**Hand-over after the visit to the metro depot, rolling stock maintenance**

The depot checks bogies and underfloor gear by eye, at night, walking beside the raised tracks. It wants a driverless robot for this: a battery-driven wheeled base carrying a six-axis collaborative arm with a 3D camera. We expect to sell 50 a year.

What it has to do:
- Carry 10 kg at the tool, since other tools will follow the camera. The tool face is to ISO 9409-1-50-4-M6.
- Reach at least 1.15 m from the arm's own base axis, to get in under the cars.
- Drive at 1.2 m/s or more, and run four hours on a charge at an average of 500 W. The depot's chargers are 48 V.

Where it works:
- The paths are 1.5 m wide. It may be 0.8 m wide at most, so that people can pass it once it has stopped.
- It turns round in bays 2 m across, with the arm parked.
- Ramps between the levels rise at up to 5°.
- The depot's lifting table takes 280 kg.
- There is brake dust and some splashing. The arm must meet IP54.
- Staff walk the same paths. ISO 3691-4 applies to the vehicle and ISO 10218 to the arm.

Service: the depot wants to repair the arm itself, joint by joint. Its workshop has a lathe, a mill, a pillar drill and hand tools. Its calibration bench holds an arm by four M8 screws and two 8 mm dowels, all on a 170 mm circle, and changing the arm over must not mean stripping the vehicle. One person must be able to swap the battery.

Price: they compare us with two inspectors' yearly wages. We need a works cost of about €40,000 each. How and where things are made is open.

The designer's answer:

## What the path and the payload demand

Two load cases rule the design. One is 10 kg held out sideways at full stretch, which loads the shoulder and tries to tip the base. The other is the crest or foot of a 5° ramp, where a rigid six-wheeled base would rock on its driving wheels or hang them in the air.

| Question | Chosen | Alternative, and why it loses |
|---|---|---|
| Steering | two driven wheels amidships, four castors | Steered axle: with 0.86 m wheelbase and 35° lock the rear axle runs at 0.86 / tan 35° = 1.23 m radius, too wide for a 2 m bay |
| Driven wheels | on sprung vertical slides | Fixed: at a ramp's foot they lift by 430 × tan 2.5° = 19 mm |
| Arm | own modules in three sizes | One size: shoulder parts in the wrists add 2.3 kg of bought parts each, about 84 N m at the shoulder |
| Joint gear | strain wave, 100 to 1 | Planetary: 3 arcmin of play moves the camera 1.1 mm at 1.3 m |
| Floor plate | 8 mm steel | Aluminium: 26 kg lighter, and the base can tip (below) |

## Six joints from three sizes

The links are 612 and 572.3 mm long. With 115.7 mm at the wrist, the reach is 1,300 mm. The payload alone puts 98 N × 1.3 m = 128 N m on the shoulder; the arm's own weight about doubles that.

| Joint | Needed (estimate) | Motor × 100 × 0.7 | Rated / peak | Brake slips at |
|---|---|---|---|---|
| Base, shoulder | 250 N m | 301 N m | 270 / 330 | 395 N m |
| Elbow | 117 N m | 168 N m | 120 / 150 | 183 N m |
| Three wrists | 19 N m | 35 N m | 35 / 56 | 68 N m |

Each module holds a frameless motor, a strain wave set, a crossed roller bearing for the tilting moment, two encoders, a brake and a round drive board.

The brake is a sprung pin that drops between the six teeth of a star wheel. The star is squeezed between two dry linings, so a stop at speed slips instead of breaking the gear. At the shoulder, 2 × 0.35 × 300 N × 18.8 mm = 3.95 N m at the motor, or 395 N m at the joint. The price is sag: the joint can turn 60° / 100 = 0.6° before the pin catches, up to 14 mm at full reach from the shoulder alone.

Modules plug together by spigots. Radial screws hold them home, then three dowels are reamed in to carry the torque. At the shoulder each dowel takes 395 / (3 × 0.064) = 2.1 kN, or 105 MPa in a 5 mm pin. A workshop can do this with a drill and hand reamers, which suits the depot's tools.

The upper arm tube is 110 × 4 mm. Where its end is bored, 330 N m gives about 10 MPa, or 30 beside the dowel's hole, against some 97 in fatigue, so strength doesn't set its size.

## Keeping all four castors down

The tyres carry about 820 N: four springs at 158 N and some 190 N of the drives' own weight. That load doesn't hold the castors down. At 230 kg plus payload, the castors carry 240 × 9.81 − 820 = 1,534 N. With their trail turned inward they stand 239 mm from the centre line, so the far pair lifts at 1,534 × 0.239 = 367 N m. At 250 kg it would be 414. The shoulder's peak is 330. Without the payload they lift at 343, only 4% above that, so the robot must be weighed and the peak limited to suit.

An aluminium floor plate would take away 61 N m, which at 230 kg leaves 306: too little. So the mass stays in, and it sits low: a steel floor, the power electrics on it and the battery 8 mm above it.

The arm stands on the centre line, 350 mm behind the middle. A level upper arm that points forward then ends within the deck. From the middle, the elbow would stick out in front.

Its foot sits on a 20 mm steel plate welded between two 60 × 40 mm rails. The four M8 screws are 120 mm apart, so 330 N m pulls about 1.4 kN on each of two.

## Ramps

The wheels travel 22 mm up and 22 mm down, against the 19 mm needed. When a crest passes under the inner end of the rear sill, with the castors trailing 24 mm, it takes 304 × 556 / 860 × 0.0875 = 17 mm of the 24 mm clearance.

Climbing 5° with the payload, 240 kg in all, takes 205 N. With the springs fully dropped (96 N each) the tyres still carry about 570 N, so it needs a friction of 0.36. Each wheel needs 10 N m; its gearmotor is rated for 23.

## People on the path

Low laser scanners look ahead and astern. Two more in the rear corners look forward along the flanks. Soft bumpers stand 50 mm out at the ends. At the sides the fenders stand 6 mm beyond the bumper, so the flanks rely on the scanners alone. With 300 mm fields each side, the robot takes 1.31 m of the 1.5 m path. In mid-path 396 mm stay free each side; ISO 3691-4 asks for 500 beside fixed structures, so the depot must say what bounds its paths.

## Fifty a year at €40,000

Dies and moulds don't pay at this volume, so form comes from sand, sheet, bar and printing.

| Pieces | Material | Process | What it asks of the shape |
|---|---|---|---|
| Joint housings, elbow fitting | A356 | sand cast, milled | walls of 4 to 5 mm, seats at three mouths |
| Carriers, flanges, bearing rings, foot | 6061-T6 | turned | round, seats in few chuckings |
| Shafts, clamp discs | 42CrMo4 | turned | steps, one milled keyway |
| Link tubes | 6061-T6 | sawn, ends bored | bonded laps of 30 mm, dowelled |
| Brake stars; pressure plates | C45; stainless 301 | laser cut | flat |
| Lids, camera case and bezel | PA12 | powder printed | free form, thin walls |
| Camera adapter, motor slides | 6061-T6 | milled | from plate |
| Frame | S235 | laser cut, bent, sawn, welded | flat parts, square and rectangular tube |
| Skins | DC01, 1.5 mm | laser cut, rolled | single curves |
| Deck, centre plate | 5052-H32, 8 mm | laser cut | flat |

Motors, gears, bearings, wheel gearmotors, castors, scanners, battery and controls are bought.

## Cables through the arm, and one outside

Two 48 V cores and a data pair run from board to board through the hollow shafts, whose bores are 18, 14 and 12 mm. The camera's 18 mm plug can't pass a 12 mm bore, so its cable runs outside in spiral wrap, with slack loops behind the wrist and over the deck. While it is tied on, the controller narrows the joints' ranges; the base keeps within 80° either way.

## Building and repairing it

1. Weld and coat the frame. Fit the castors, then the wheel drives, which arrive with their springs captive.
2. Fit the electrics, battery drawer, skins and deck.
3. Build each joint as a motor cartridge and an output group, which enter the housing from opposite ends. Join the arm on the bench.
4. Plug in the lead under the foot, lower the arm onto its two dowels and drive four M8 screws.

To change the arm, those screws, that plug, the camera's plug and two cable ties come undone. The drawer runs out 450 mm, which brings the whole 24 kg battery clear of the deck. Once four screws under the tray are out and the front scanner's lead is off the battery's socket, it lifts straight up.

## Check against the brief

| Target | Verdict |
|---|---|
| 10 kg at full reach | To be tested. By estimate the shoulder has 7% in hand and the elbow under 3%, which a load centred 30 mm further out uses up. Turning the wrist alone moves the tool face √(115.7² + 92.2²) − 115.7 = 32 mm out, so the elbow's rating must first rise, within its gear's 140 N m |
| Reach 1.15 m | Met: 1.30 m |
| Tool face; bench pattern | Met: 4 × M6 on 50 mm; four screw holes, a dowel hole and a dowel slot on 170 mm |
| 1.2 m/s | Met: 900°/s on a 200 mm wheel is 1.57 m/s; only down ramps is it to keep to 0.5 m/s |
| 4 h at 500 W, 48 V | Met on paper when new: 48 × 50 = 2,400 Wh against 2,000. At 80% capacity 1,920 are left, so the battery must be replaced at 84% or be larger. The chargers' voltage curve is to be asked of the depot |
| Width 0.8 m | Met: 708 mm over the fenders |
| Turning in 2 m | Body met: it sweeps 1.29 m. Scanner fields for turning to be tested |
| 5° ramps | Clearance and wheel travel met, with 7 and 3 mm left. Grip to be tested |
| 280 kg | To be weighed: estimate 230 to 250 kg |
| IP54, ISO 3691-4, ISO 10218 | To be tested. Against dust and splashes the twelve vents in the base's rear covers still need filters |
| Repair by joint; arm changeover | Met: each joint unplugs, the elbow together with the upper arm tube bonded to it; the arm comes off by four screws, two plugs and two cable ties, with no cover off |
| Battery swap by one person | Not met yet: 24 kg with two sunk grips, but four screws under the tray and the front scanner's lead must be undone first. For grips 0.26 m above the floor ISO 11228-1 gives at most 25 × 0.85 = 21 kg, so it needs a lifting aid or two lighter packs |
| €40,000 | Not costed; quotes must be summed before release. Three shared joint sizes, sand castings, sheet metal and printed covers serve it |

Weak spots:
- Stopping downhill at 1.3 m/s² needs (312 + 205) / 820 = 0.63 of friction, which a wet ramp may not give. So down the ramps, which it knows from its map, the robot is to keep to 0.5 m/s, and its low scanners are to keep the fields for 1.2 m/s (neither is in the model yet), where a level stop takes 1.2² / 2.6 = 0.55 m. Stopping in that length from 0.5 m/s takes 0.23 m/s², or (55 + 205) / 820 = 0.32 of friction. Button and bumper still brake the wheels at 1.3 m/s², so on a ramp that gives less than 0.63 they slide, and the 0.32 must then be sliding friction. The price is that it halts for people further off. Before release the stop must be measured on a wet ramp, and the limit lowered if it runs longer; the assessment to ISO 3691-4 must also accept the map as the switch for speed and fields.
- If the power fails while the arm swings down at the side, the shoulder's brake can pass 395 N m to the base. At 230 kg the far castors lift at 367. So while the arm points more than 45° off the robot's length, the controller must let no part of it move faster than 0.5 m/s, a rule still to be added; nearer the length, 395 × sin 45° = 279 N m acts sideways. The gear's friction helps the brake, though: at 0.7 the joint slips only at 395 / 0.7 = 564 N m, or 399 sideways, so the limit must begin nearer the length or the clutch spring be softer. The 0.6° of sag can raise 0.5 to 0.72 m/s at the tool, and with 10 kg the brake then slips for at most 250 / 9.81 × 0.72 / (395 − 250) = 0.13 s. By estimate the far castors rise about 10 mm in that time and come down again. Work at the side goes slower for it. Before release such a stop must be tested with 10 kg and with the camera alone, and the limit lowered if the base tips further; the brake's hold must be tested at full load.
- The outside camera cable costs joint range. Whether 80° either way at the base and 45° at wrist 2 are enough is a question for the depot.
- A spare joint must be reamed to its neighbour when it is fitted.

design.py (build123d, millimetres) builds the pieces and their assembly, and ends with product, the parts list, where each made piece names the folder of its shop programs. Its other words: bodies: what moves as one, the first standing still; joins: how the copies of a body hold; joints: a tree, each at 0 in the pose drawn; stops: copies that meet at the end of a range; couples: gears, screws, belts and cables; rolls: how it runs on the floor; springs: their two ends; cables: drawn only; order: each copy with the way it comes from, and how far; show: about six seconds of the product at work; along: threaded on before the wire is fixed; yearly: how many are made in a year; spec: the ratings, loads, sizes and flows of such a product; drives: what moves each axis; tools: tool points with their payload; tolerances: datums, sizes and fits that matter, by piece. Part 1 of 5:

FILE: design.py
"""Metro vehicle inspection robot: a wheeled base with a six-axis 10 kg collaborative arm and a 3D camera."""
from collections import defaultdict
from dataclasses import dataclass
from functools import cache
from math import cos, pi, radians, sin, sqrt, tan

from build123d import *


UP = (Align.CENTER, Align.CENTER, Align.MIN)
DOWN = (Align.CENTER, Align.CENTER, Align.MAX)
SIDES = (-1, 1)

# Metric screws
PITCH = {2: 0.4, 2.5: 0.45, 3: 0.5, 4: 0.7, 5: 0.8, 6: 1, 8: 1.25}
CLEAR = {2.5: 2.9, 3: 3.4, 4: 4.5, 5: 5.5, 6: 6.6, 8: 9}
CAP_HEAD = {2.5: 4.5, 3: 5.5, 4: 7, 5: 8.5, 6: 10, 8: 13}
KEY = {2.5: 2, 3: 2.5, 4: 3, 5: 4, 6: 5, 8: 6}
SUNK_HEAD = 2.24  # ISO 10642, times the thread
SINK = 0.3  # sunk heads lie this far under the face
TAPPING_D, TAPPING_L, TAPPING_PILOT = 3.5, 9.5, 2.8
LEAD = 0.5  # lead-in chamfer
PLAY = 0.04  # taken off a pilot
SPIGOT_PLAY = 0.12  # taken off the spigot between two modules
JOURNAL_PRESS, SEAT_PLAY = 0.01, 0.02  # a rotor bearing is pressed on its k5 journal and bonded in its seat
DOWEL_PRESS = 0.02  # a dowel's hole is reamed this much under size
RIVET_NUT_D, RIVET_NUT_HEAD, RIVET_NUT_L, RIVET_NUT_THREAD = 7, 8, 10, 5.5  # M5 with a small countersunk head, as long as it is once set
BOND = 0.2  # taken off a bonded spigot

# ---------------------------------------------------------------- Arm
UPPER_ARM, FOREARM = 612, 572.3
SHOULDER_HEIGHT, ELBOW_OFFSET, TOOL_OFFSET = 127.3, 127.8, 92.2
POSE = {"base": 6.5, "shoulder": 25.5, "elbow": 103.5, "wrist 1": -51, "wrist 2": -93, "wrist 3": -62}
RATIO, GEAR_EFFICIENCY, BUS_VOLTS = 100, 0.7, 48
SEAM = 0.5  # running gap between two modules
NIP = 0.2  # both rings of a crossed roller bearing, which are made up to 0.12 under width, stand this far out of their seats
COVER_T, STRETCH = 2.75, 0.014  # the rubber rings are cut this share smaller than their seats
CORD, CORD_CHAMFER, CORD_Z = 1.5, 2.1, 0.62  # an O-ring lies in the chamfer at each spigot's end, squeezed 18%
HEAD_SEAT, HEAD_SEAT_R = {3: (7, 2), 4: (9, 2.5)}, 4  # width and depth of the flat under a radial screw's head
RIM_SLOPE, LID_SLOPE = 18, 5
LID_WALL, LID_LAP, LID_GRIP, GASKET_T, GASKET_GAP = 2.5, 1, 4, 1.5, 1
LID_SCREW, LID_SCREWS, LID_THREAD, LID_SPOT = 3, 3, 8, 5.5
RIB_GAP = 0.8  # the cast ribs for the lid's screws are milled to stand at least this far from the drive board
BALL_BEARING_W, BALL_BEARING_RISE = 7, 12  # 68 series: width, and outside less bore
REAR_FLANGE_T, REGISTER, STANDOFF_H, STANDOFF_STUD, BOARD_T = 5, 2, 18, 10, 2
STAR_T, STAR_TEETH, LINING_T, LINING_W = 2, 6, 0.5, 2.4
CLUTCH_L, CLUTCH_FREE, CLIP_T, CLIP_GROOVE, GROOVE_W = 3, 5, 1.2, 0.8, 1.3  # wave spring and retaining ring of the brake star
PRESSURE_T, KEYWAY_W, KEYWAY_DEPTH, KEYWAY_RUN, TAB_PLAY = 1, 4, 1.2, 0.8, 0.1  # the brake's pressure plates and their keyway
ENCODER_H, ENCODER_DISC_T, ENCODER_GAP, ENCODER_STEP, SET_SCREW_M, SET_SCREW_L = 4, 1, 1, 1, 2, 4
ENCODER_RIM, TRACK_W, MAGNET_GAP = 4, 5, 0.5  # the code discs stand out beyond the star, and the head reaches over their tracks
SHAFT_FLANGE_T, SHAFT_PILOT_L, GENERATOR_SCREWS, BOSS_SCREWS = 2.5, 4, 4, 8
UNIT_L, UNIT_W, UNIT_H, UNIT_EARS, UNIT_EAR_T = 13, 10, 7, 16, 2  # brake solenoid and encoder head
READER_H, BRAKE_PIN_Z, BRAKE_THROW = 14, 3, 3.5
BOARD_NOTCH_R, CAN_PLUG_OFF, POWER_PLUG_PITCH = 8, -11, 5
PLUG_PITCH, PLUG_PEG_D, PLUG_PEG_OFF, SOLDER_PITCH, SOLDER_HOLE = 3, 3, 4.32, 4.8, 1.6  # Micro-Fit 3.0 sockets, and lands for soldered leads


@dataclass(frozen=True)
class Shell:
    """Outside of a T-shaped housing: z runs from the seam to the lid, x along the branch."""
    od: float
    wall: float
    axis_z: float  # height of the branch's axis
    rim_z: float  # height of the slanted rim, on the axis
    lid_h: float
    branch_d: float
    branch_l: float
    branch_bore: float
    blend: float

    def rim_at(self, x):
        return self.rim_z + x * tan(radians(RIM_SLOPE))

    @property
    def lid_screws(self):
        return circle_points(self.od - 2 * self.wall, LID_SCREWS)


class JointSize:
    """One of the three sizes of joint module. Heights run from the seam toward the lid. Its inside is"""

    def __init__(self, **sizes):
        vars(self).update(sizes)
        self.socket_wall, (self.head_seat, self.head_sink) = (self.cover_d - self.spigot_d) / 2, HEAD_SEAT[self.radial_m]
        self.radial_thread = self.radial_l + self.head_sink - self.socket_wall + 1
        self.dowel_z, self.dowel_depth = 1.5 * self.dowel_d, self.dowel_l + 2.5 - self.socket_wall
        self.face_z = self.ring_t + NIP
        self.disc_z = self.ring_t + self.roller_w
        self.cup_z = self.disc_z + self.disc_t
        self.spline_z = self.cup_z + self.cup_l
        self.web_z = self.spline_z + self.spline_w
        self.carrier_z = self.web_z + self.web_t
        self.front_z = self.web_z + 3
        self.stack_z = self.carrier_z + self.plate_t + 1 + self.winding_h
        self.rear_z = self.stack_z + self.stack_l + self.winding_h + 1 + REGISTER
        self.deck_z = self.rear_z + REAR_FLANGE_T
        self.star_z = self.deck_z + BRAKE_PIN_Z - STAR_T / 2
        self.pressure_z = (self.star_z - LINING_T - PRESSURE_T, self.star_z + STAR_T + LINING_T)
        self.clutch_z, self.clip_z = self.pressure_z[0] - CLUTCH_L, self.pressure_z[1] + PRESSURE_T
        self.back_z = self.clutch_z - BALL_BEARING_W
        self.keyway_x, self.keyway_z = self.back_d / 2 - KEYWAY_DEPTH, self.pressure_z[0] - KEYWAY_RUN
        self.code_z, self.code_d = self.clip_z + CLIP_T + 1, self.star_d + 2 * ENCODER_RIM
        self.shaft_end = self.code_z + ENCODER_H
        self.tube_end = self.shaft_end + ENCODER_GAP + ENCODER_H
        self.board_z = self.deck_z + STANDOFF_H
        self.carrier_d = self.stator_d + 12
        self.standoff_pcd = self.stator_d + 6
        self.clamp_bore = self.clamp_pcd - 2 * self.clamp_m - 4
        self.rotor_bore = self.tube_d + 2
        self.generator_pcd = (self.front_d + self.rotor_bore) / 2
        self.motor_ring_bore, self.output_ring_bore = self.back_d - ENCODER_STEP, self.tube_d - ENCODER_STEP
        self.output_seal, self.inner_seal = (self.seal_d, self.seal_od, self.ring_t - 1), (self.tube_d, self.tube_d + 6, self.inner_seal_w)
        self.roller_bearing = (self.roller_d, self.roller_od, self.roller_w)
        self.front_bearing, self.rear_bearing = ((d, d + BALL_BEARING_RISE, BALL_BEARING_W) for d in (self.front_d, self.back_d))
        self.unit_r = self.star_d / 2 + 1 + UNIT_L / 2
        self.lead_r = (self.stator_d + self.air_gap_d) / 4 - 1
        self.lead_hole = round(3 * self.lead_d + 1)
        # The drive board; where the branch's plug lies on top, its lead goes down through a notch in the edge
        self.board_d, self.board_bore, self.unit_socket = self.carrier_d + 1, self.tube_bore + 2, self.unit_r + UNIT_L / 2
        self.rib_bore = self.board_d + 2 * RIB_GAP
        y = self.branch_socket[1]
        self.board_notch = (sqrt(self.board_d ** 2 / 4 - y ** 2), y) if y else None


# The rated torque lies under the gear's limit for average torque (281, 140 and 64 N m) and under what the motor gives through it without pause
SHOULDER = JointSize(
    name="Shoulder", shell=Shell(150, 5, 89, 145, 30, 146, 86.5, 116, 12), rated=270, peak=330, speed=120,
    spigot_d=128, spigot_l=13.5, radial_m=4, radial_n=12, radial_l=12, radial_z=6, dowel_d=5, dowel_l=16, cover_d=143, cover_w=10.8, dish_d=64, floor_t=15,
    ring_t=7, ring_m=4, ring_n=12, ring_l=12, ring_pcd=136, seal_d=90, seal_od=110, band_d=146, band_t=3,
    roller_d=80, roller_od=120, roller_w=16, disc_t=4, clamp_pcd=72, clamp_m=4, clamp_n=12, clamp_l=12,
    gear=32, spline_d=110, spline_w=14, spline_pcd=100, gear_m=5, spline_l=30, teeth_d=81.3,
    cup_l=23.8, boss_d=52, boss_bore=26, boss_t=6.8, boss_pcd=40, boss_m=8, boss_l=25, generator_l=20, tube_d=22, tube_bore=18, inner_seal_w=4,
    web_t=8, pilot_d=80, plate_t=10, front_d=40, back_d=35, star_d=70, clutch_n=300,
    stator_d=115, stack_l=25, winding_h=6.5, air_gap_d=87, rotor_d=72, slots=24, motor_nm=4.3,
    shaft_socket=50, branch_socket=(30, -22), motor_socket=55, lead_d=2)
ELBOW = JointSize(
    name="Elbow", shell=Shell(116, 4.5, 70, 112, 28, 110, 75, 92, 10), rated=120, peak=150, speed=180,
    spigot_d=96, spigot_l=13.5, radial_m=4, radial_n=10, radial_l=12, radial_z=6, dowel_d=5, dowel_l=16, cover_d=113, cover_w=10.8, dish_d=48, floor_t=12,
    ring_t=7, ring_m=4, ring_n=8, ring_l=12, ring_pcd=104, seal_d=70, seal_od=82, band_d=114, band_t=2.5,
    roller_d=60, roller_od=90, roller_w=13, disc_t=3, clamp_pcd=54, clamp_m=3, clamp_n=12, clamp_l=10,
    gear=25, spline_d=85, spline_w=10, spline_pcd=75, gear_m=4, spline_l=20, teeth_d=63.5,
    cup_l=21.8, boss_d=40, boss_bore=20, boss_t=5.3, boss_pcd=30, boss_m=6, boss_l=20, generator_l=16, tube_d=18, tube_bore=14, inner_seal_w=3,
    web_t=4, pilot_d=62, plate_t=6, front_d=40, back_d=30, star_d=50, clutch_n=160,
    stator_d=85, stack_l=23, winding_h=5.5, air_gap_d=63, rotor_d=51, slots=18, motor_nm=2.4,
    shaft_socket=36, branch_socket=(20, -18), motor_socket=40, lead_d=2)
WRIST = JointSize(
    name="Wrist", shell=Shell(90, 4, 61.2, 94, 23, 87, 54, 64, 7), rated=35, peak=56, speed=180,
    spigot_d=72, spigot_l=10.5, radial_m=3, radial_n=8, radial_l=10, radial_z=4.5, dowel_d=4, dowel_l=12, cover_d=84, cover_w=8.7, dish_d=46, floor_t=10,
    ring_t=5, ring_m=2.5, ring_n=8, ring_l=8, ring_pcd=81.5, seal_d=65, seal_od=72, band_d=88, band_t=2,
    roller_d=60, roller_od=76, roller_w=8, disc_t=3, clamp_pcd=54, clamp_m=3, clamp_n=8, clamp_l=10,
    gear=20, spline_d=70, spline_w=7.5, spline_pcd=62, gear_m=3, spline_l=16, teeth_d=50.8,
    cup_l=21.3, boss_d=32, boss_bore=16, boss_t=4.3, boss_pcd=24, boss_m=5, boss_l=16, generator_l=12, tube_d=15, tube_bore=12, inner_seal_w=3,
    web_t=4, pilot_d=50, plate_t=6, front_d=30, back_d=25, star_d=36, clutch_n=70,
    stator_d=60, stack_l=10, winding_h=4.5, air_gap_d=43, rotor_d=33, slots=18, motor_nm=0.5,
    shaft_socket=26.5, branch_socket=(32.5, 0), motor_socket=30.5, lead_d=1.6)
SPLINE_SCREWS = 12
FITTING = Shell(116, 4.5, ELBOW_OFFSET - ELBOW.shell.axis_z - SEAM, 98, 28, 88.9, 75, 73, 16)
UPPER_TUBE_WALL, FORE_TUBE_WALL, TUBE_LAP = 4, 3, 30
TUBE_SKIM, LAP_DOWEL_D, LAP_DOWEL_L = 0.6, 6, 8  # a tube's ends are bored this much over size, and a dowel clocks each lap
UPPER_FLARE_D, UPPER_FLARE_L, FORE_FLARE_D, FORE_FLARE_L = 138, 24, 85, 12
UPPER_TUBE_START = SHOULDER.shell.branch_l + UPPER_FLARE_L
UPPER_TUBE_L = UPPER_ARM - UPPER_TUBE_START - ELBOW.shell.branch_l
FORE_TUBE_L = FOREARM - FITTING.branch_l - WRIST.shell.branch_l - FORE_FLARE_L
FOOT_D, FOOT_T, FOOT_PCD, FOOT_HOLE, FOOT_SPOT, FOOT_DOWEL, FOOT_SLOT, FOOT_BORE = 190, 12, 170, 8.5, 15, 8, 10, 112
FOOT_WEB_Z, FOOT_WEB_T = 16, 4  # the web carries the arm's socket clear of the bench
ARM_SOCKET_M, ARM_SOCKET_L, ARM_SOCKET_FLANGE, ARM_SOCKET_T, ARM_SOCKET_NOSE = 20, 10, 28, 3, 11  # M23 hybrid connector
ARM_PLUG_M, ARM_PLUG_THREAD, ARM_PLUG_D, ARM_PLUG_L = 23, 9, 28, 60
FOOT_H = SHOULDER_HEIGHT - SHOULDER.shell.axis_z - SEAM
TOOL_H = TOOL_OFFSET - WRIST.shell.axis_z - SEAM
TOOL_FACE_D, TOOL_PCD, TOOL_RECESS_D, TOOL_RECESS_H, TOOL_DOWEL = 63, 50, 31.5, 6, 6  # ISO 9409-1-50-4-M6
TOOL_ROOM_D, TOOL_ROOM_H, TOOL_WELL_D, TOOL_WELL_H, TOOL_SOCKET_Z = 64, 13, 30, 20, 15.5
TOOL_THREAD, TOOL_DOWEL_H, TOOL_SOCKET_L, TOOL_HEADER_R, TOOL_HEADER_TURN = 10, 8, 12, 22, 107
TIES, TIE_W, TIE_T, WRAP_D = ((130, 0), (492, 48)), 5, 1.3, 20  # each tie: how far along the forearm, and how far round it the cable lies
WRAP_T, WRAP_PITCH = 2.8, 14

# ---------------------------------------------------------------- Camera: z from the tool face, it looks along +x
ADAPTER_D, ADAPTER_NECK, ADAPTER_W, ADAPTER_T, ADAPTER_HOLES, ADAPTER_GRIP = 70, 11, 90, 14, 76, 8
ADAPTER_DOWEL_H = 8.3
CAMERA_Z = ADAPTER_NECK + ADAPTER_T
CAMERA_W, CAMERA_H, CAMERA_R, CAMERA_WALL = 132, 52, 16, 3
CAMERA_BACK, CAMERA_WAIST, CAMERA_FRONT, CAMERA_BACK_W, CAMERA_BACK_H = -88, -55, 50, 116, 36
BEZEL_L, BEZEL_W, BEZEL_H, BEZEL_LOBE, BEZEL_WAIST = 16, 138, 57, 44, 46
LENS_PITCH, LENS_D, PROJECTOR_W, PROJECTOR_H, CAMERA_PLUG_Y = 92, 24, 28, 16, -42
CAMERA_SEAM_X, CAMERA_SEAM = -76, 0.8
SENSOR_L, SENSOR_H, HEAT_BOSS_D, HEAT_PAD_T, HEAT_PAD_GAP = 96, 30, 66, 1, 0.8

# ---------------------------------------------------------------- Base
BODY_W, BODY_L, CORNER_R, SKIN_T, JOINT_GAP = 664, 1080, 60, 1.5, 1
SKIN_LOW, SKIN_TOP = 85, 502
DECK_Z, DECK_T, DECK_OVER = 572, 8, 11
FRAME_TOP = DECK_Z - DECK_T
BAND_OVER, BAND_LOW = 7, 492
OPENING_W, OPENING_FRONT, OPENING_BACK, PLATE_SIDE_GAP, PLATE_END_GAP = 480, -240, 510, 10, 10
ARM_Y, ARM_SINK = 350, 5
GAP_BAR_W, DECK_SEAL_W, DECK_SEAL_T, FOOT_SEAL_W, FOOT_SEAL_T = 16, 14, 6, 15, 7
FLOOR_Z, FLOOR_T, FLOOR_INSET = 100, 8, 2
FLOOR_TOP = FLOOR_Z + FLOOR_T
POST, TUBE_WALL, TUBE_R, RAIL_W = 40, 3, 4, 60
END_POST_X, SIDE_POST_Y, RAIL_X = 230, 260, 235
END_POST_Y, SIDE_POST_X = BODY_L / 2 - SKIN_T - POST / 2, BODY_W / 2 - SKIN_T - POST / 2
END_POST_L, SIDE_POST_L = FRAME_TOP - POST - FLOOR_TOP, FRAME_TOP - 2 * POST - FLOOR_TOP
RAIL_L, BEAM_L = BODY_L - 2 * SKIN_T, BODY_W - 2 * SKIN_T
ARM_PLATE_L, ARM_PLATE_T, ARM_PLATE_BORE = 210, 20, 60
PANEL_M, PANEL_HOLE, SCREW_OFF = 5, 6.5, 10
FRONT_PANEL_W, DRAWER_W, DRAWER_TOP = 492, 438, 300
FRONT_PANEL_SCREW_Z, FRONT_COVER_SCREW_Z, SIDE_SCREW_Z = (337, 462), (145, 277), (166, 249, 412)
REAR_SCREW_Z = (145, 402)
WINDOW_Z, WINDOW_BACK, WINDOW_FRONT, WINDOW_R, WINDOW_LAP, WINDOW_T = 374, 20, 6, 5, 10, 2
SLOT_Z, SLOT_FRONT, SLOT_X = 427, SIDE_POST_Y + POST / 2, END_POST_X + POST / 2
POCKET_Z, POCKET_H, POCKET_SCREW_Z, POCKET_HOLE = SLOT_Z + JOINT_GAP / 2, 92, (445, 485), 50  # lines the slot of a rear corner
VENT_Y, VENT_Z, VENT_PITCH, VENTS, VENT_L, VENT_W = 340, 252, 21.5, 6, 60, 7
COVER_GRIP_AT, COVER_GRIP, COVER_GRIP_R = (-320, 265), (20, 54), 6
GRIP_CUP_DEPTH, GRIP_CUP_WALL = 12, 1.5
SOUNDER_AT, SOUNDER_D, SOUNDER_THREAD = (-189, 403), 45, 30
SCREEN_AT, SCREEN_SIZE, SCREEN_CUT, SCREEN_HOLES, SCREEN_GLASS, SCREEN_T = (-40, 350), (216, 156), (186, 126), (202, 142), (160, 104), 6
FENDER_R, FENDER_Z, FENDER_OUT, FENDER_LOW = 140, 112, 22, 32
SILL_LOW, SILL_T, SILL_END, SILL_SCREW_X, SILL_SCREW_Y, SILL_SCREW_Z = 24, 4, 150, 92, 200, 71
BUMPER_H, BUMPER_OUT, BUMPER_SIDE, BUMPER_SCREW_X, BUMPER_SCREW_Y = 38, 50, 16, 160, 300
# The steepest ramp is 5 degrees, a little over 1 in 12. It takes 17 mm of the clearance under sill and bumper, and 19 mm of the wheels' travel each way
LIGHT_T, LIGHT_LEG, LIGHT_SLANT = 6, 85, 12
HANGER_W, HANGER_LOW, CORNER_HANGER_X, CORNER_HANGER_Y = 40, 49, 250, 340
LATCH_AT, LATCH_SIZE, LATCH_CUT, LATCH_GRIP, LATCH_THROW = (175.5, 236), (55, 42), (48, 35), (32, 30), 10
LATCH_RIDGE = 7
LATCH_CUP, LATCH_STEM, PAWL_REACH, PAWL_T = 14, 10, 41, 10
SURROUND_W, SURROUND_LOW, SURROUND_TOP, SURROUND_T, LEDGE_H, LEDGE_OUT = 256, 102, 243, 10, 34, 28
SCANNER_W, SCANNER_LOW, SCANNER_TOP, SCANNER_LAMP_X, SCANNER_LAMP_Z = 134, 148, 224, -57, (161, 172)
SURROUND_SCREWS = [(x * 112, z) for x in SIDES for z in (162, 227)]
TRAY_W, TRAY_L, TRAY_H, TRAY_T, TRAY_Z = 360, 410, 90, 2, 114
SLIDE_L, SLIDE_H, SLIDE_T, SLIDE_Z, SLIDE_HOLES, SLIDE_BACK = 450, 45, 12.7, 152, (60, 225, 390), 5
BRACKET_H = 70
BATTERY, BATTERY_Y, BATTERY_HOLES = (330, 290, 160), 250, (280, 240)  # y from the drawer face
BATTERY_GRIPS, BATTERY_GRIP = 230, (70, 110, 35)  # two sunk handles in its top
SCANNER_HOLES = [(-40, 35), (40, 35)]
BUTTON_X, STOP_Y, BUTTON_Y, BUTTON_THREAD, COLLAR_H = -300, 110, (-150, -70, 10), 22, 7
LIDAR_AT, LIDAR_FOOT, LIDAR_FOOT_T, LIDAR_HOLES, LIDAR_D, LIDAR_H, LIDAR_CAP_D = (270, -420), 112, 8, 92, 70, 48, 80
LIDAR_PLUG_Y, LIDAR_PLUG_Z, LIDAR_PLUG_D, LIDAR_PLUG_L, LIDAR_CABLE_D = -31, 10, 14, 16, 5
LIDAR_LEAD_AT = (175, LIDAR_AT[1] + LIDAR_PLUG_Y)
STRIP_AT, STRIP_SIZE = (-27, -445), (376, 36, 2)
ANTENNA_AT, ANTENNA_SIZE = (298, -215), (60, 220, 3)
DECK_LEADS = [LIDAR_LEAD_AT, ANTENNA_AT, STRIP_AT]  # cable holes
CABLE_BOX, CABLE_BOX_Y, CABLE_BOX_HOLES = (180, 130, 12), 172, (150, 104)
HAND_HOLE, BOX_SEAL_W, BOX_SEAL_T, BOX_SEAL_GAP = (110, 90), 10, 7, 5
GLAND_AT, GLAND_TURN, GLAND_LEAN = (-100, 45), -15, 45  # more than a finger's 25 mm (ISO 13854) clear of all that the arm sweeps
GLAND_M, GLAND_THREAD, GLAND_D, GLAND_KNEE, GLAND_L = 20, 14, 24, 12, 14
DECK_SCREWS = [(x * 253, y) for x in SIDES for y in (-510, -170, 170, 510)]
PLATE_SCREWS = [(x * 217, y) for x in SIDES for y in (-200, 200, 470)]
LUG, LUG_T, LUG_L, LUG_HOLE, LUG_Y = 30, 3, 40, 19, 330
SHELF_Z, SHELF_T, SHELF_W, SHELF_LIP, SHELF_NOTCH = 320, 4, 630, 30, (130, 290)
CABLE_WAY, CABLE_WAY_Y, TRIM_T = (380, 40), -12, 1.5
SENSOR_SHELF_Z, SENSOR_SHELF, SENSOR_HOLES, SENSOR_CASE_H, SENSOR_NECK_D, SENSOR_NECK_H = 363, 76, 56, 62, 44, 8
SENSOR_AT = (END_POST_X + POST / 2 + SENSOR_SHELF / 2, END_POST_Y + 12 - SENSOR_SHELF / 2)
FAN, FAN_T, FAN_HOLES, FAN_Z, FILTER_T = 120, 25, 105, 380, 8
CHARGE_Z, CHARGE_BLOCK, CHARGE_HOLES, CONTACT, CONTACT_PITCH = 255, (200, 50, 10), 180, (60, 30, 3), 90
RELEASE_AT = (160, CHARGE_Z)  # the switch that lifts the wheels' brakes for towing

# Wheel drives
WHEEL_D, WHEEL_W, WHEEL_X = 200, 50, 322
AXLE_Z = WHEEL_D / 2
AXLE_D, AXLE_KEY, GEAR_PILOT, GEAR_PCD, GEAR_SQUARE, GEAR_L, MOTOR_SQUARE, MOTOR_L = 20, 6, 80, 100, 90, 80, 60, 125
SLIDE_X, MOTOR_SLIDE_T, MOTOR_SLIDE_W, EAR_LOW, EAR_TOP, EAR_W = 275, 30, 100, 33, 93, 190
ROD_PITCH, ROD_D, ROD_STOP_D, BUSH_OD, BUSH_L, WHEEL_TRAVEL = 156, 16, 20, 18, 20, 22
ROD_M, ROD_THREAD, ROD_HEAD_T = 8, 18, 4
CIRCLIP_Z, CIRCLIP_T, CIRCLIP_GROOVE_D, CIRCLIP_GROOVE_W = 2, 1, 15.2, 1.1  # DIN 471
SPRING_WIRE, SPRING_OD, SPRING_COILS, SPRING_L, SPRING_FREE = 2.8, 30, 11, 70, 126  # 158 N each on a level floor, 96 N at full drop
SPRING_SEAT = AXLE_Z + EAR_TOP
ROD_L = SPRING_SEAT + SPRING_L + ROD_HEAD_T - FLOOR_TOP
WHEEL_DROP = AXLE_Z + EAR_LOW - FLOOR_TOP - CIRCLIP_Z - CIRCLIP_T
BRIDGE_T, BRIDGE_IN, BRIDGE_SPAN, BRIDGE_GAP = 5, 22, 250, 2
BRIDGE_H = ROD_L + BRIDGE_GAP + BRIDGE_T
# Bridges, their inner walls and a tunnel over the gearmotors roof in every opening of the floor
ARCH_T, TUNNEL_W, TUNNEL_H, WHEEL_OPENING_R = 3, 136, 80, 115
ARCH_SEAL_W, ARCH_SEAL_T, ARCH_SEAL_GAP = 8, 6, 4
ARCH_X = SLIDE_X - BRIDGE_IN - ARCH_T
BRIDGE_W = BODY_W / 2 - SKIN_T - ARCH_SEAL_GAP - SLIDE_X + BRIDGE_IN
MOTOR_PLUG_AT, MOTOR_PLUG, MOTOR_CABLE_D, LEAD_D = 96, (18, 14, 28), 8, 3
MOTOR_GROMMETS, LEAD_GROMMETS = [(side * 20, 0) for side in SIDES], [(84, end * 45) for end in SIDES]
GROMMET_HOLE, GROMMET_LIP, GROMMET_PCD, LEAD_GRIP, NECK_GRIP = 16, 2, 7, 0.4, 1.2  # a bore is this much smaller than what it seals
PILOT_D, PILOT_L, PILOT_NECK_L, PILOT_THREAD = 10, 10, 2.8, 10.2  # the shoulder screw that steadies a rod in the bridge
CASTOR_AT, CASTOR_D, CASTOR_W, CASTOR_PLATE, CASTOR_HOLES, CASTOR_TRAIL, CASTOR_T = (263, 430), 75, 25, (77, 67), (61.5, 51.5), 24, 2.5

# Boxed electrical units: size, place, grams and what is bought
UNIT_FOOT, UNIT_FOOT_T = 14, 2
UNITS = {
    "Arm controller": ((330, 170, 140), (0, 100, SHELF_Z), 4300, "arm controller 48 V DC with 24 V logic input, safety board and braking resistor"),
    "Computer": ((220, 170, 80), (-76, -125, SHELF_Z), 3200, "fanless industrial computer 24 V 60 W"),
    "Safety controller": ((67.5, 110, 100), (97, -125, SHELF_Z), 520,
                          "safety controller 24 V with ten two-channel inputs for contacts, edges and scanners, two encoder inputs and eight safe outputs"),
    "Radio": ((50, 110, 90), (190, -125, SHELF_Z), 450, "wireless router with Ethernet switch 24 V 8 W"),
    "Wheel driver": ((170, 110, 50), (-85, 150, FLOOR_TOP), 1100, "two-axis servo driver 48 V, 2 x 30 A peak, with 24 V logic input, safe stop and brake outputs"),
    "Battery plug": ((50, 30, 45), (100, -112, FLOOR_TOP), 150, "blind-mating drawer connector 80 A with signal pins"),
    "Fuse block": ((110, 70, 55), (105, 140, FLOOR_TOP), 400, "distribution block 48 V with fuses of 60, 25 and 10 A"),
    "Contactor pair": ((110, 70, 75), (105, 290, FLOOR_TOP), 900, "two DC contactors in series, 48 V 100 A, coils 24 V"),
    "Converter": ((170, 100, 45), (-85, 310, FLOOR_TOP), 800, "DC converter 48 V to 24 V, 300 W"),
    "Charge diode": ((70, 50, 40), (20, 420, FLOOR_TOP), 200, "blocking diode module 60 V 30 A"),
    "Branch fuses": ((70, 50, 45), (135, 400, FLOOR_TOP), 150, "fuse holder 58 V with fuses of 40 and 20 A"),
    "Logic fuses": ((70, 50, 45), (-120, 420, FLOOR_TOP), 120, "fuse holder 32 V with fuses of 7.5, 4, 3, 3 and 1 A"),
}


# ================================================================ Shared features
def circle_points(pcd, count, start=0):
    return [(pcd / 2 * cos(radians(start + k * 360 / count)), pcd / 2 * sin(radians(start + k * 360 / count))) for k in range(count)]


def grid_points(width, length, x=0, y=0):
    return [(x + i * width / 2, y + k * length / 2) for i in SIDES for k in SIDES]


def on_face(points, z=0, flip=False):
    """Places on a level face; z of each points out of the metal."""
    return [Pos(x, y, z) * Rot(180 * flip, 0, 0) for x, y in points]


def on_rim(d, z, count, start=0.5):
    """Places round a cylinder, the first so many pitches from +x; z of each points outward."""
    return [Rot(0, 0, (k + start) * 360 / count) * Pos(d / 2, 0, z) * Rot(0, 90, 0) for k in range(count)]


def half_section(*corners):
    """The sketch of a turned piece from its corners: (diameter, z) or (diameter, z, chamfer)."""
    spots = [Vector(c[0] / 2, c[1]) for c in corners]
    points = []
    for k, (spot, corner) in enumerate(zip(spots, corners)):
        beside = (spots[k - 1], spots[(k + 1) % len(spots)])
        points += [spot + (other - spot).normalized() * corner[2] for other in beside] if len(corner) > 2 else [spot]
    with BuildSketch(Plane.XZ) as section:
        with BuildLine():
            Polyline(points, close=True)
        make_face()
    return section.sketch


def drill(places, d, depth):
    with Locations(*places):
        Cylinder(d / 2, depth, align=DOWN, mode=Mode.SUBTRACT)


def tap(places, m, depth):
    """Blind threads, drilled three pitches deeper."""
    drill(places, m, depth)
    drill(places, m - PITCH[m], depth + 3 * PITCH[m])


def countersink(places, m, depth):
    mouth = SUNK_HEAD * m + 2 * SINK
    with BuildPart() as hole:
        revolve(half_section((0, -depth), (CLEAR[m], -depth), (CLEAR[m], (CLEAR[m] - mouth) / 2), (mouth + 0.4, 0.2), (0, 0.2)), Axis.Z)
    add([at * hole.part for at in places], mode=Mode.SUBTRACT)


@cache
def make_ring(bore, od, length):
    with BuildPart() as ring:
        with BuildSketch():
            Circle(od / 2)
            Circle(bore / 2, mode=Mode.SUBTRACT)
        extrude(amount=length)
    return ring.part


# ================================================================ Arm: housings and lids
def branch_face(s):
    """The end of a housing's branch; z points out of it."""
    return Pos(s.branch_l, 0, s.axis_z) * Rot(0, 90, 0)


def rim_face(s):
    return Pos(0, 0, s.rim_z) * Rot(0, -RIM_SLOPE, 0)


def socket_screws(j):
    """Radial screws of a socket whose mouth is at z = 0 and looks up."""
    return on_rim(j.cover_d - 2 * j.head_sink, -j.radial_z, j.radial_n)


def coupling_dowels(j, d, mouth_z=0):
    """Three dowels carry torque and tilt. Their holes are reamed through socket and spigot together, once the screws hold the two"""
    places = on_rim(d, mouth_z - j.dowel_z, j.radial_n, 0)
    return [places[k * round(j.radial_n / 3)] for k in (-1, 0, 1)]


def cut_spigot_holes(j, mouth_z=0):
    tap(on_rim(j.spigot_d, mouth_z - j.radial_z, j.radial_n), j.radial_m, j.radial_thread)
    drill(coupling_dowels(j, j.spigot_d, mouth_z), j.dowel_d - DOWEL_PRESS, j.dowel_depth)


def lap_bore(tube_d, tube_wall):
    return tube_d - 2 * tube_wall + TUBE_SKIM


def lap_dowel(d, start, side=1):
    """The dowel in the middle of a lap that begins at start, on the side of +y or -y."""
    return on_rim(d, start + TUBE_LAP / 2, 1, side / 4)[0]


@cache
def tee(s):
    """Barrel and branch blended into each other, both longer than the finished housing."""
    with BuildPart() as body:
        with Locations((0, 0, -30)):
            Cylinder(s.od / 2, 2 * s.od, align=UP, rotation=(0, 0, 180))
        with BuildSketch(Plane.YZ):
            with Locations(Pos(0, s.axis_z) * Rot(0, 0, -90)):
                Circle(s.branch_d / 2)
        extrude(amount=s.branch_l + 2 * TUBE_LAP)
        fillet([e for e in body.edges() if e.geom_type not in (GeomType.LINE, GeomType.CIRCLE)], s.blend)
    return body.part


@cache
def housing_skin(s, low, lap):
    with BuildPart() as skin:
        add(tee(s))
        split(bisect_by=Plane.XY.offset(low), keep=Keep.TOP)
        split(bisect_by=Plane(rim_face(s)), keep=Keep.BOTTOM)
        split(bisect_by=Plane.YZ.offset(s.branch_l + lap), keep=Keep.BOTTOM)
    return skin.part


@cache
def cast_room(s, floor_z, *sleeves):
    """The cored room of barrel and branch, with three ribs for the lid's screws and a sleeve round the gear"""
    with BuildPart() as room:
        with BuildSketch(Plane.XY.offset(floor_z)) as plan:
            Circle(s.od / 2 - s.wall)
            with Locations(*s.lid_screws):
                Circle(s.wall - 0.5, mode=Mode.SUBTRACT)
            fillet([v for v in plan.vertices() if abs(v.Y) > 1], 3)
        extrude(amount=1.5 * s.od)
        fillet(room.faces().sort_by(Axis.Z)[0].edges(), 2)
        with BuildSketch(Plane.YZ):
            with Locations((0, s.axis_z)):
                Circle(s.branch_bore / 2)
        extrude(amount=s.branch_l + 2 * TUBE_LAP)
        for d, top in sleeves:
            Cylinder(d / 2, top, align=UP, rotation=(0, 0, 180), mode=Mode.SUBTRACT)
    return room.part


def joint_room(j, stock=0):
    """Only the shoulder is wide enough to be cored out beside its gear."""
    floor_z = j.cup_z if j is SHOULDER else j.carrier_z - 2
    sleeve = j.spline_d + 10
    return cast_room(j.shell, floor_z, (sleeve, j.carrier_z - 2), (min(sleeve, j.carrier_d), j.carrier_z + stock))


def cut_socket(j, mouth):
    """The seat for an output flange, with its radial screw holes and the step for the cover ring."""
    add(mouth * socket_room(j), mode=Mode.SUBTRACT)
    add(mouth * Pos(0, 0, -j.cover_w) * make_ring(j.cover_d, j.cover_d + 30, j.cover_w), mode=Mode.SUBTRACT)
    drill([mouth * at for at in socket_screws(j)], CLEAR[j.radial_m], j.socket_wall + 1)
    add(mouth * head_seats(j), mode=Mode.SUBTRACT)
    drill([mouth * at for at in coupling_dowels(j, j.cover_d + 1)], j.dowel_d - DOWEL_PRESS, j.socket_wall + 1)


@cache
def socket_room(j):
    with BuildPart() as room:
        revolve(half_section((0, -j.spigot_l), (j.spigot_d, -j.spigot_l), (j.spigot_d, -LEAD), (j.spigot_d + 2 * LEAD, 0), (0, 0)), Axis.Z)
    return room.part


@cache
def head_seats(j):
    with BuildPart() as seats:
        with BuildSketch():
            with PolarLocations(j.cover_d / 2 - j.head_sink + HEAD_SEAT_R, j.radial_n, 180 / j.radial_n):
                SlotCenterToCenter(j.head_seat, 2 * HEAD_SEAT_R, rotation=90)
        extrude(amount=-j.cover_w)
    return seats.part


def cut_tube_spigot(s, tube_wall):
    seat = lap_bore(s.branch_d, tube_wall) - BOND
    with BuildPart() as waste:
        revolve(half_section((seat, 0), (s.branch_d + 4, 0), (s.branch_d + 4, TUBE_LAP), (seat - 2 * LEAD, TUBE_LAP), (seat, TUBE_LAP - LEAD)), Axis.Z)
    add(branch_face(s) * waste.part, mode=Mode.SUBTRACT)
    drill([branch_face(s) * lap_dowel(s.branch_d, 0, -1)], LAP_DOWEL_D - DOWEL_PRESS, s.branch_d / 2)


def lid_seats(s):
    """Spot faces in the slanted rim."""
    return [Pos(x, y, s.rim_at(x) - 1) for x, y in s.lid_screws]


def cut_lid_threads(s):
    drill([Pos(0, 0, 3) * at for at in lid_seats(s)], LID_SPOT, 3)
    tap(lid_seats(s), LID_SCREW, LID_THREAD)


def ring_thread(j):
    return j.ring_l + j.ring_m + 2 - j.ring_t


@cache
def housing(j):
    s = j.shell
    with BuildPart() as case:
        add(housing_skin(s, j.face_z, TUBE_LAP if j is ELBOW else 0))
        add(joint_room(j), mode=Mode.SUBTRACT)
        # Seats of the output bearing, the circular spline and the stator carrier
        revolve(half_section((0, j.face_z), (j.roller_od + 2 * LEAD, j.face_z), (j.roller_od, j.face_z + LEAD), (j.roller_od, j.disc_z),
                             (j.spline_d, j.disc_z), (j.spline_d, j.web_z), (j.pilot_d, j.web_z), (j.pilot_d, j.carrier_z + 1),
                             (0, j.carrier_z + 1)), Axis.Z, mode=Mode.SUBTRACT)
        with Locations((0, 0, j.carrier_z)):  # way between the ribs for motor cartridge and board
            Cylinder(j.rib_bore / 2, s.od, align=UP, rotation=(0, 0, 180), mode=Mode.SUBTRACT)
        tap(on_face(circle_points(j.ring_pcd, j.ring_n), j.face_z, flip=True), j.ring_m, ring_thread(j))
        drill(on_face(circle_points(j.spline_pcd, SPLINE_SCREWS), j.carrier_z), CLEAR[j.gear_m], j.web_t)
        cut_lid_threads(s)
        if j is ELBOW:
            cut_tube_spigot(s, UPPER_TUBE_WALL)
        else:
            cut_socket(j, branch_face(s))
    return case.part


@cache
def make_elbow_fitting():
    with BuildPart() as fitting:
        add(housing_skin(FITTING, 0, TUBE_LAP))
        add(cast_room(FITTING, ELBOW.spigot_l + 5), mode=Mode.SUBTRACT)
        Cylinder(ELBOW.spigot_d / 2 - 6, FITTING.axis_z, align=UP, mode=Mode.SUBTRACT)
        cut_socket(ELBOW, Rot(180, 0, 0))
        cut_tube_spigot(FITTING, FORE_TUBE_WALL)
        cut_lid_threads(FITTING)
    return fitting.part


def lid_crown(s, inset):
    """The lid's outer body, or the room in it: a barrel under a slightly tilted, rounded top."""
    with BuildPart() as crown:
        Cylinder(s.od / 2 + LID_LAP - inset, 2 * s.od, rotation=(0, 0, 180))
        split(bisect_by=Plane(Pos(0, 0, s.lid_h - GASKET_GAP - inset) * Rot(0, -LID_SLOPE, 0)), keep=Keep.BOTTOM)
        fillet(crown.faces().sort_by(Axis.Z)[-1].edges(), round(s.od / 10) - inset)
    return crown.part


def lid_origin(s):
    return Pos(0, 0, s.rim_z + GASKET_GAP / cos(radians(RIM_SLOPE)))


def lid_heads(s):
    return [Pos(x, y, s.rim_at(x) - s.rim_z + LID_GRIP) for x, y in s.lid_screws]


@cache
def lid(s):
    """Its origin is the middle of its slanted underside."""
    with BuildPart() as room:
        add(lid_crown(s, LID_WALL))
        with Locations(*s.lid_screws):
            Cylinder(4, 3 * s.od, mode=Mode.SUBTRACT)
    with BuildPart() as cap:
        add(lid_crown(s, 0))
        add(room.part, mode=Mode.SUBTRACT)
        split(bisect_by=Plane(Rot(0, -RIM_SLOPE, 0)), keep=Keep.TOP)
        with Locations(*[lid_origin(s).inverse() * at for at in lid_seats(s)]):  # collars that stand on the rim and limit the gasket's squeeze
            Cylinder(LID_SPOT / 2 - 0.1, LID_GRIP, align=UP)
        drill(lid_heads(s), CLEAR[LID_SCREW], 2 * LID_GRIP)
        with Locations(*lid_heads(s)):
            Cylinder(3, s.od, align=UP, mode=Mode.SUBTRACT)
    return cap.part


@cache
def gasket(s):
    stretch = 1 / cos(radians(RIM_SLOPE))
    outer, inner = s.od / 2 + LID_LAP, s.od / 2 - s.wall
    with BuildPart() as seal:
        with BuildSketch():
            Ellipse(outer * stretch, outer)
            Ellipse(inner * stretch, inner, mode=Mode.SUBTRACT)
            with Locations(*[(x * stretch, y) for x, y in s.lid_screws]):
                Circle(4.3)
                Circle(2.9, mode=Mode.SUBTRACT)
        extrude(amount=GASKET_T)
    return seal.part


def rubber_ring(seat, wall, width):  # drawn as cut, before it is stretched onto its seat
    bore = round(seat * (1 - STRETCH), 1)
    return make_ring(bore, bore + 2 * wall, width)


def band(j):
    """Stretched over the bearing ring, and shut in between the housing and the next cover ring."""
    return rubber_ring(j.band_d, j.band_t, j.ring_t)


def cover_ring(j):
    return rubber_ring(j.cover_d, COVER_T, j.cover_w)


# ================================================================ Arm: inside a joint
def clamp_screws(j, z):
    return on_face(circle_points(j.clamp_pcd, j.clamp_n), z)


def clamp_thread(j):
    return j.clamp_l + 1.5 - j.disc_t


def boss_screws(j, z, flip=False):
    """The stock hole pattern of a cup flexspline."""
    return on_face(circle_points(j.boss_pcd, BOSS_SCREWS), z, flip)


@cache
def output_flange(j):
    back, ledge, floor, well = -SEAM - j.spigot_l, j.disc_z - NIP, j.cup_z - j.floor_t, j.cup_z - SHAFT_PILOT_L - LEAD
    boss, bore = j.clamp_bore - 0.1, j.tube_bore + 2
    with BuildPart() as flange:
        revolve(half_section((j.dish_d, back, LEAD), (j.spigot_d - SPIGOT_PLAY, back, CORD_CHAMFER), (j.spigot_d - SPIGOT_PLAY, -SEAM, LEAD), (j.seal_d, -SEAM),
                             (j.seal_d, j.ring_t, LEAD), (j.roller_d, j.ring_t), (j.roller_d, ledge, LEAD), (boss, ledge), (boss, j.cup_z, LEAD),
                             (j.boss_bore, j.cup_z, LEAD), (j.boss_bore, well), (bore, well), (bore, floor, LEAD), (j.dish_d, floor)), Axis.Z)
        drill(boss_screws(j, j.cup_z), j.boss_m, j.floor_t)
        tap(clamp_screws(j, ledge), j.clamp_m, clamp_thread(j))
        cut_spigot_holes(j, -SEAM)
    return flange.part


@cache
def bearing_ring(j):
    od, screws = j.band_d, on_face(circle_points(j.ring_pcd, j.ring_n), flip=True)
    with BuildPart() as ring:
        revolve(half_section((j.seal_od, 0, LEAD), (od, 0), (od, j.ring_t), (j.seal_od, j.ring_t)), Axis.Z)
        drill(screws, CLEAR[j.ring_m], j.ring_t)
        drill(screws, CAP_HEAD[j.ring_m] + 0.4, j.ring_m + 0.2)
    return ring.part


@cache
def clamp_disc(j):
    """Holds the output bearing's inner ring, with screws of its own close beside it."""
    with BuildPart() as disc:
        revolve(half_section((j.clamp_bore, 0, LEAD), (j.seal_d, 0, LEAD), (j.seal_d, j.disc_t, LEAD), (j.clamp_bore, j.disc_t, LEAD)), Axis.Z)
        countersink(clamp_screws(j, j.disc_t), j.clamp_m, j.disc_t)
    return disc.part


@cache
def output_shaft(j):
    low, seat, shoulder = j.cup_z - SHAFT_PILOT_L, j.cup_z + j.boss_t, j.tube_end - ENCODER_H
    pilot, end = j.boss_bore - PLAY, j.output_ring_bore - SEAT_PLAY
    with BuildPart() as shaft:
        revolve(half_section((j.tube_bore, low, LEAD), (pilot, low, LEAD), (pilot, seat), (j.boss_d, seat), (j.boss_d, seat + SHAFT_FLANGE_T),
                             (j.tube_d, seat + SHAFT_FLANGE_T), (j.tube_d, shoulder, 0.2), (end, shoulder), (end, j.tube_end, 0.3),
                             (j.tube_bore, j.tube_end, 0.3)), Axis.Z)
        drill(boss_screws(j, seat, flip=True), CLEAR[j.boss_m], SHAFT_FLANGE_T)
    return shaft.part


@cache
def rotor_shaft(j):
    nose, bore, seat = j.front_z - 2, j.rotor_bore, j.rotor_d - PLAY
    front, collar, shoulder = j.front_z + BALL_BEARING_W, j.stack_z - 2, j.shaft_end - ENCODER_H
    seat_end, front_d, back_d = j.stack_z + j.stack_l + 2, j.front_d + JOURNAL_PRESS, j.back_d + JOURNAL_PRESS
    end, (_, seal_od, seal_w) = j.motor_ring_bore - SEAT_PLAY, j.inner_seal
    with BuildPart() as shaft:
        revolve(half_section((bore, nose, LEAD), (front_d, nose, LEAD), (front_d, front), (j.front_d + 3, front), (j.front_d + 3, collar - 2),
                             (j.rotor_d + 4, collar - 2), (j.rotor_d + 4, collar), (seat, collar), (seat, seat_end, LEAD), (j.back_d + 3, seat_end),
                             (j.back_d + 3, j.back_z), (back_d, j.back_z), (back_d, shoulder, 0.2), (end, shoulder), (end, j.shaft_end, 0.3),
                             (seal_od, j.shaft_end, 0.3), (seal_od, j.shaft_end - seal_w), (bore, j.shaft_end - seal_w)), Axis.Z)
        tap(on_face(circle_points(j.generator_pcd, GENERATOR_SCREWS), nose, flip=True), 3, 6.5)
        add(Pos(0, 0, j.clip_z + CLIP_T - GROOVE_W) * make_ring(j.back_d - 2 * CLIP_GROOVE, j.star_d, GROOVE_W), mode=Mode.SUBTRACT)
        with BuildSketch(Plane.YZ.offset(j.keyway_x)):  # keyway for the brake's pressure plates, open to the shaft's end
            SlotCenterPoint((0, j.shaft_end), (0, j.keyway_z), KEYWAY_W)
        extrude(amount=2 * KEYWAY_DEPTH, mode=Mode.SUBTRACT)
    return shaft.part


@cache
def stator_carrier(j):
    nose, floor, seat = j.web_z + 1, j.carrier_z + j.plate_t, j.front_d + BALL_BEARING_RISE + SEAT_PLAY
    with BuildPart() as carrier:
        revolve(half_section((seat - 4, nose), (j.pilot_d - PLAY, nose, LEAD), (j.pilot_d - PLAY, j.carrier_z), (j.carrier_d, j.carrier_z, LEAD),
                             (j.carrier_d, j.rear_z), (j.stator_d, j.rear_z, LEAD), (j.stator_d, j.stack_z), (j.stator_d - 2.5, j.stack_z),
                             (j.stator_d - 2.5, floor), (seat, floor, LEAD), (seat, j.front_z), (seat - 4, j.front_z)), Axis.Z)
        drill(on_face(circle_points(j.spline_pcd, SPLINE_SCREWS), j.carrier_z, flip=True), j.gear_m, j.plate_t)
        if j is WRIST:  # here the screws end in the wall
            tap(on_face(circle_points(j.spline_pcd, SPLINE_SCREWS), j.carrier_z, flip=True), j.gear_m, j.plate_t)
        tap(on_face(standoff_points(j), j.rear_z), 3, 6.5)
    return carrier.part


def standoff_points(j):
    return circle_points(j.standoff_pcd, 4, 45)


@cache
def rear_flange(j):
    seat, under = j.back_d + BALL_BEARING_RISE + SEAT_PLAY, j.rear_z - REGISTER
    lip = j.back_z + BALL_BEARING_W + 0.2  # the rotor's end play
    with BuildPart() as flange:
        revolve(half_section((seat, j.back_z, LEAD), (seat + 6, j.back_z), (seat + 6, under), (j.stator_d - PLAY, under, LEAD),
                             (j.stator_d - PLAY, j.rear_z), (j.carrier_d, j.rear_z), (j.carrier_d, j.deck_z), (seat - 4, j.deck_z),
                             (seat - 4, lip), (seat, lip)), Axis.Z)
        drill(on_face(standoff_points(j), j.deck_z), CLEAR[3], REAR_FLANGE_T)
        drill(on_face(grid_points(UNIT_EARS, 2 * j.unit_r), j.deck_z), 2.5, REAR_FLANGE_T + REGISTER)
        drill([Pos(-j.lead_r, 0, j.deck_z)], j.lead_hole, j.deck_z - j.back_z)
    return flange.part

@cache
def brake_star(j):
    """A wave spring squeezes its two dry linings between keyed pressure plates: it holds the load, and slips at 1.2 times the joint's peak torque."""
    with BuildPart() as star:
        with BuildSketch():
            Circle(j.star_d / 2 - 3)
            with PolarLocations(j.star_d / 2 - 4.2, STAR_TEETH):
                RectangleRounded(8, 5, 1)
            Circle(j.back_d / 2 + 0.15, mode=Mode.SUBTRACT)
        extrude(amount=STAR_T)
    return star.part


@cache
def pressure_plate(j):
    """Its tab slides in the rotor shaft's keyway, so that neither the wave spring nor the retaining ring carries torque."""
    with BuildPart() as plate:
        with BuildSketch():
            Circle(j.back_d / 2 + LINING_W)
            Circle(j.back_d / 2 + TAB_PLAY, mode=Mode.SUBTRACT)
            with Locations((j.keyway_x + TAB_PLAY, 0)):
                Rectangle(2 * KEYWAY_DEPTH, KEYWAY_W - 2 * TAB_PLAY, align=(Align.MIN, Align.CENTER))
        extrude(amount=PRESSURE_T)
    return plate.part


@cache
def drive_board(j):
    with BuildPart() as board:
        with BuildSketch():
            Circle(j.board_d / 2)
            Circle(j.board_bore / 2, mode=Mode.SUBTRACT)
            with Locations(*standoff_points(j)):
                Circle(1.6, mode=Mode.SUBTRACT)
            if j.board_notch:
                with Locations(j.board_notch):
                    Circle(BOARD_NOTCH_R, mode=Mode.SUBTRACT)
            if j is not SHOULDER:
                with Locations((j.shaft_socket - PLUG_PEG_OFF - PLUG_PITCH / 2, 0)):
                    Circle(PLUG_PEG_D / 2, mode=Mode.SUBTRACT)
            if j is WRIST:
                with Locations((-j.motor_socket, -PLUG_PEG_OFF)):
                    Circle(PLUG_PEG_D / 2, mode=Mode.SUBTRACT)
                with Locations(j.branch_socket), GridLocations(0, SOLDER_PITCH, 1, 4):
                    Circle(SOLDER_HOLE / 2, mode=Mode.SUBTRACT)
        extrude(amount=BOARD_T)
    return board.part


# The made pieces of the three joint sizes
def make_shoulder_housing():
    return housing(SHOULDER)


def make_shoulder_lid():
    return lid(SHOULDER.shell)


def make_shoulder_gasket():
    return gasket(SHOULDER.shell)


def make_shoulder_band():
    return band(SHOULDER)


def make_shoulder_cover_ring():
    return cover_ring(SHOULDER)


def make_shoulder_output_flange():
    return output_flange(SHOULDER)


def make_shoulder_bearing_ring():
    return bearing_ring(SHOULDER)


def make_shoulder_clamp_disc():
    return clamp_disc(SHOULDER)


def make_shoulder_output_shaft():
    return output_shaft(SHOULDER)


def make_shoulder_rotor_shaft():
    return rotor_shaft(SHOULDER)


def make_shoulder_stator_carrier():
    return stator_carrier(SHOULDER)


def make_shoulder_rear_flange():
    return rear_flange(SHOULDER)


def make_shoulder_brake_star():
    return brake_star(SHOULDER)


def make_shoulder_pressure_plate():
    return pressure_plate(SHOULDER)


def make_shoulder_drive_board():
    return drive_board(SHOULDER)


def make_elbow_housing():
    return housing(ELBOW)


def make_elbow_lid():
    return lid(ELBOW.shell)


def make_elbow_gasket():
    return gasket(ELBOW.shell)


def make_elbow_band():
    return band(ELBOW)


def make_elbow_cover_ring():
    return cover_ring(ELBOW)


def make_elbow_output_flange():
    return output_flange(ELBOW)


def make_elbow_bearing_ring():
    return bearing_ring(ELBOW)


def make_elbow_clamp_disc():
    return clamp_disc(ELBOW)


def make_elbow_output_shaft():
    return output_shaft(ELBOW)


def make_elbow_rotor_shaft():
    return rotor_shaft(ELBOW)


def make_elbow_stator_carrier():
    return stator_carrier(ELBOW)


def make_elbow_rear_flange():
    return rear_flange(ELBOW)


def make_elbow_brake_star():
    return brake_star(ELBOW)


def make_elbow_pressure_plate():
    return pressure_plate(ELBOW)


def make_elbow_drive_board():
    return drive_board(ELBOW)


def make_wrist_housing():
    return housing(WRIST)


def make_wrist_lid():
    return lid(WRIST.shell)


def make_wrist_gasket():
    return gasket(WRIST.shell)


def make_wrist_band():
    return band(WRIST)


def make_wrist_cover_ring():
    return cover_ring(WRIST)


def make_wrist_output_flange():
    return output_flange(WRIST)


def make_wrist_bearing_ring():
    return bearing_ring(WRIST)


def make_wrist_clamp_disc():
    return clamp_disc(WRIST)


def make_wrist_output_shaft():
    return output_shaft(WRIST)


def make_wrist_rotor_shaft():
    return rotor_shaft(WRIST)


def make_wrist_stator_carrier():
    return stator_carrier(WRIST)


def make_wrist_rear_flange():
    return rear_flange(WRIST)


def make_wrist_brake_star():
    return brake_star(WRIST)


def make_wrist_pressure_plate():
    return pressure_plate(WRIST)


def make_wrist_drive_board():
    return drive_board(WRIST)


# ================================================================ Arm: bought parts of a joint
@cache
def make_circular_spline(j):
    with BuildPart() as ring:
        revolve(half_section((j.teeth_d + 0.2, 0), (j.spline_d, 0, 0.8), (j.spline_d, j.spline_w, 0.8), (j.teeth_d + 0.2, j.spline_w)), Axis.Z)
        drill(on_face(circle_points(j.spline_pcd, SPLINE_SCREWS), j.spline_w), j.gear_m + 0.5, j.spline_w)
    return ring.part


@cache
def make_flexspline(j):
    od, bore, top = j.teeth_d - 0.4, j.teeth_d - 2.4, j.cup_l + j.spline_w - 0.8
    with BuildPart() as cup:
        revolve(half_section((j.boss_bore, 0), (j.boss_d, 0), (j.boss_d, 1), (od, 1, 2), (od, top), (bore, top), (bore, 2, 1.5), (j.boss_d, 2),
                             (j.boss_d, j.boss_t), (j.boss_bore, j.boss_t, LEAD)), Axis.Z)
        drill(boss_screws(j, j.boss_t), CLEAR[j.boss_m], j.boss_t)
    return cup.part


@cache
def make_wave_generator(j):
    od, bore, w, race = j.teeth_d - 2.8, j.rotor_bore, j.spline_w, 0.82 * j.teeth_d
    with BuildPart() as plug:
        revolve(half_section((bore, 0), (race - 3, 0), (race - 3, 2), (race + 3, 2), (race + 3, 0), (od, 0, LEAD), (od, w - 1), (j.front_d + 4, w - 1),
                             (j.front_d + 4, w + 3), (j.front_d, w + 3), (j.front_d, w + 1), (bore, w + 1)), Axis.Z)
        drill(on_face(circle_points(j.generator_pcd, GENERATOR_SCREWS), w + 1), CLEAR[3], w + 1)
    return plug.part


@cache
def make_stator(j):
    with BuildPart() as stator:
        add(make_ring(j.air_gap_d, j.stator_d - PLAY, j.stack_l))
        chamfer(stator.edges().filter_by(GeomType.CIRCLE).group_by(SortBy.RADIUS)[-1], LEAD)
        with BuildSketch(Plane.XY.offset(-j.winding_h)):  # the coils
            Circle(j.stator_d / 2 - 2.2)
            Circle(j.air_gap_d / 2 + 1.3, mode=Mode.SUBTRACT)
            with PolarLocations(j.lead_r, j.slots, 180 / j.slots):
                Rectangle(j.stator_d / 4, 1, mode=Mode.SUBTRACT)
        extrude(amount=j.stack_l + 2 * j.winding_h)
    return stator.part


def make_rotor(j):
    return make_race(j.rotor_d, j.air_gap_d - 1.2, j.stack_l + 4)


@cache
def make_race(bore, od, width):
    with BuildPart() as race:
        revolve(half_section((bore, 0, 0.4), (od, 0, 0.4), (od, width, 0.4), (bore, width, 0.4)), Axis.Z)
    return race.part


def make_inner_ring(bore, od, width):
    return make_race(bore, (bore + od) / 2 - 0.1, width)


def make_outer_ring(bore, od, width):
    return make_race((bore + od) / 2, od, width)


@cache
def make_shaft_seal(bore, od, w):
    """Its open side, which faces the grease, is up."""
    with BuildPart() as seal:
        revolve(half_section((bore + 1, 0), (od, 0), (od, w), (od - 2, w), (od - 2, 1.2), (bore + 3, 1.2), (bore + 2, w), (bore, w), (bore, w - 1)), Axis.Z)
    return seal.part


def make_clutch_spring(j):  # its waves are drawn as a plain ring of the fitted height
    return make_ring(j.back_d + 0.4, j.back_d + 2 * LINING_W, CLUTCH_L)


def make_brake_lining(j):
    return make_ring(j.back_d + 0.4, j.back_d + 2 * LINING_W, LINING_T)


def make_retaining_ring(j):
    return make_ring(j.back_d - 2 * CLIP_GROOVE, j.back_d + 2 * LINING_W, CLIP_T)


def hub_screw(bore):
    return Pos((SEAT_PLAY - bore) / 2 - SET_SCREW_L, 0, (ENCODER_H + ENCODER_DISC_T) / 2) * Rot(0, -90, 0)


@cache
def make_encoder_ring(bore, od):
    """A code disc on a hub with a set screw."""
    hub = bore + 2 * SET_SCREW_L
    with BuildPart() as ring:
        revolve(half_section((bore, 0), (od, 0), (od, ENCODER_DISC_T), (hub, ENCODER_DISC_T), (hub, ENCODER_H, 0.3), (bore, ENCODER_H)), Axis.Z)
        drill([hub_screw(bore + 1)], SET_SCREW_M, SET_SCREW_L + 1)
    return ring.part


@cache
def make_o_ring(j):
    with BuildPart() as ring:
        Torus((j.spigot_d - CORD) / 2, CORD / 2)
    return ring.part
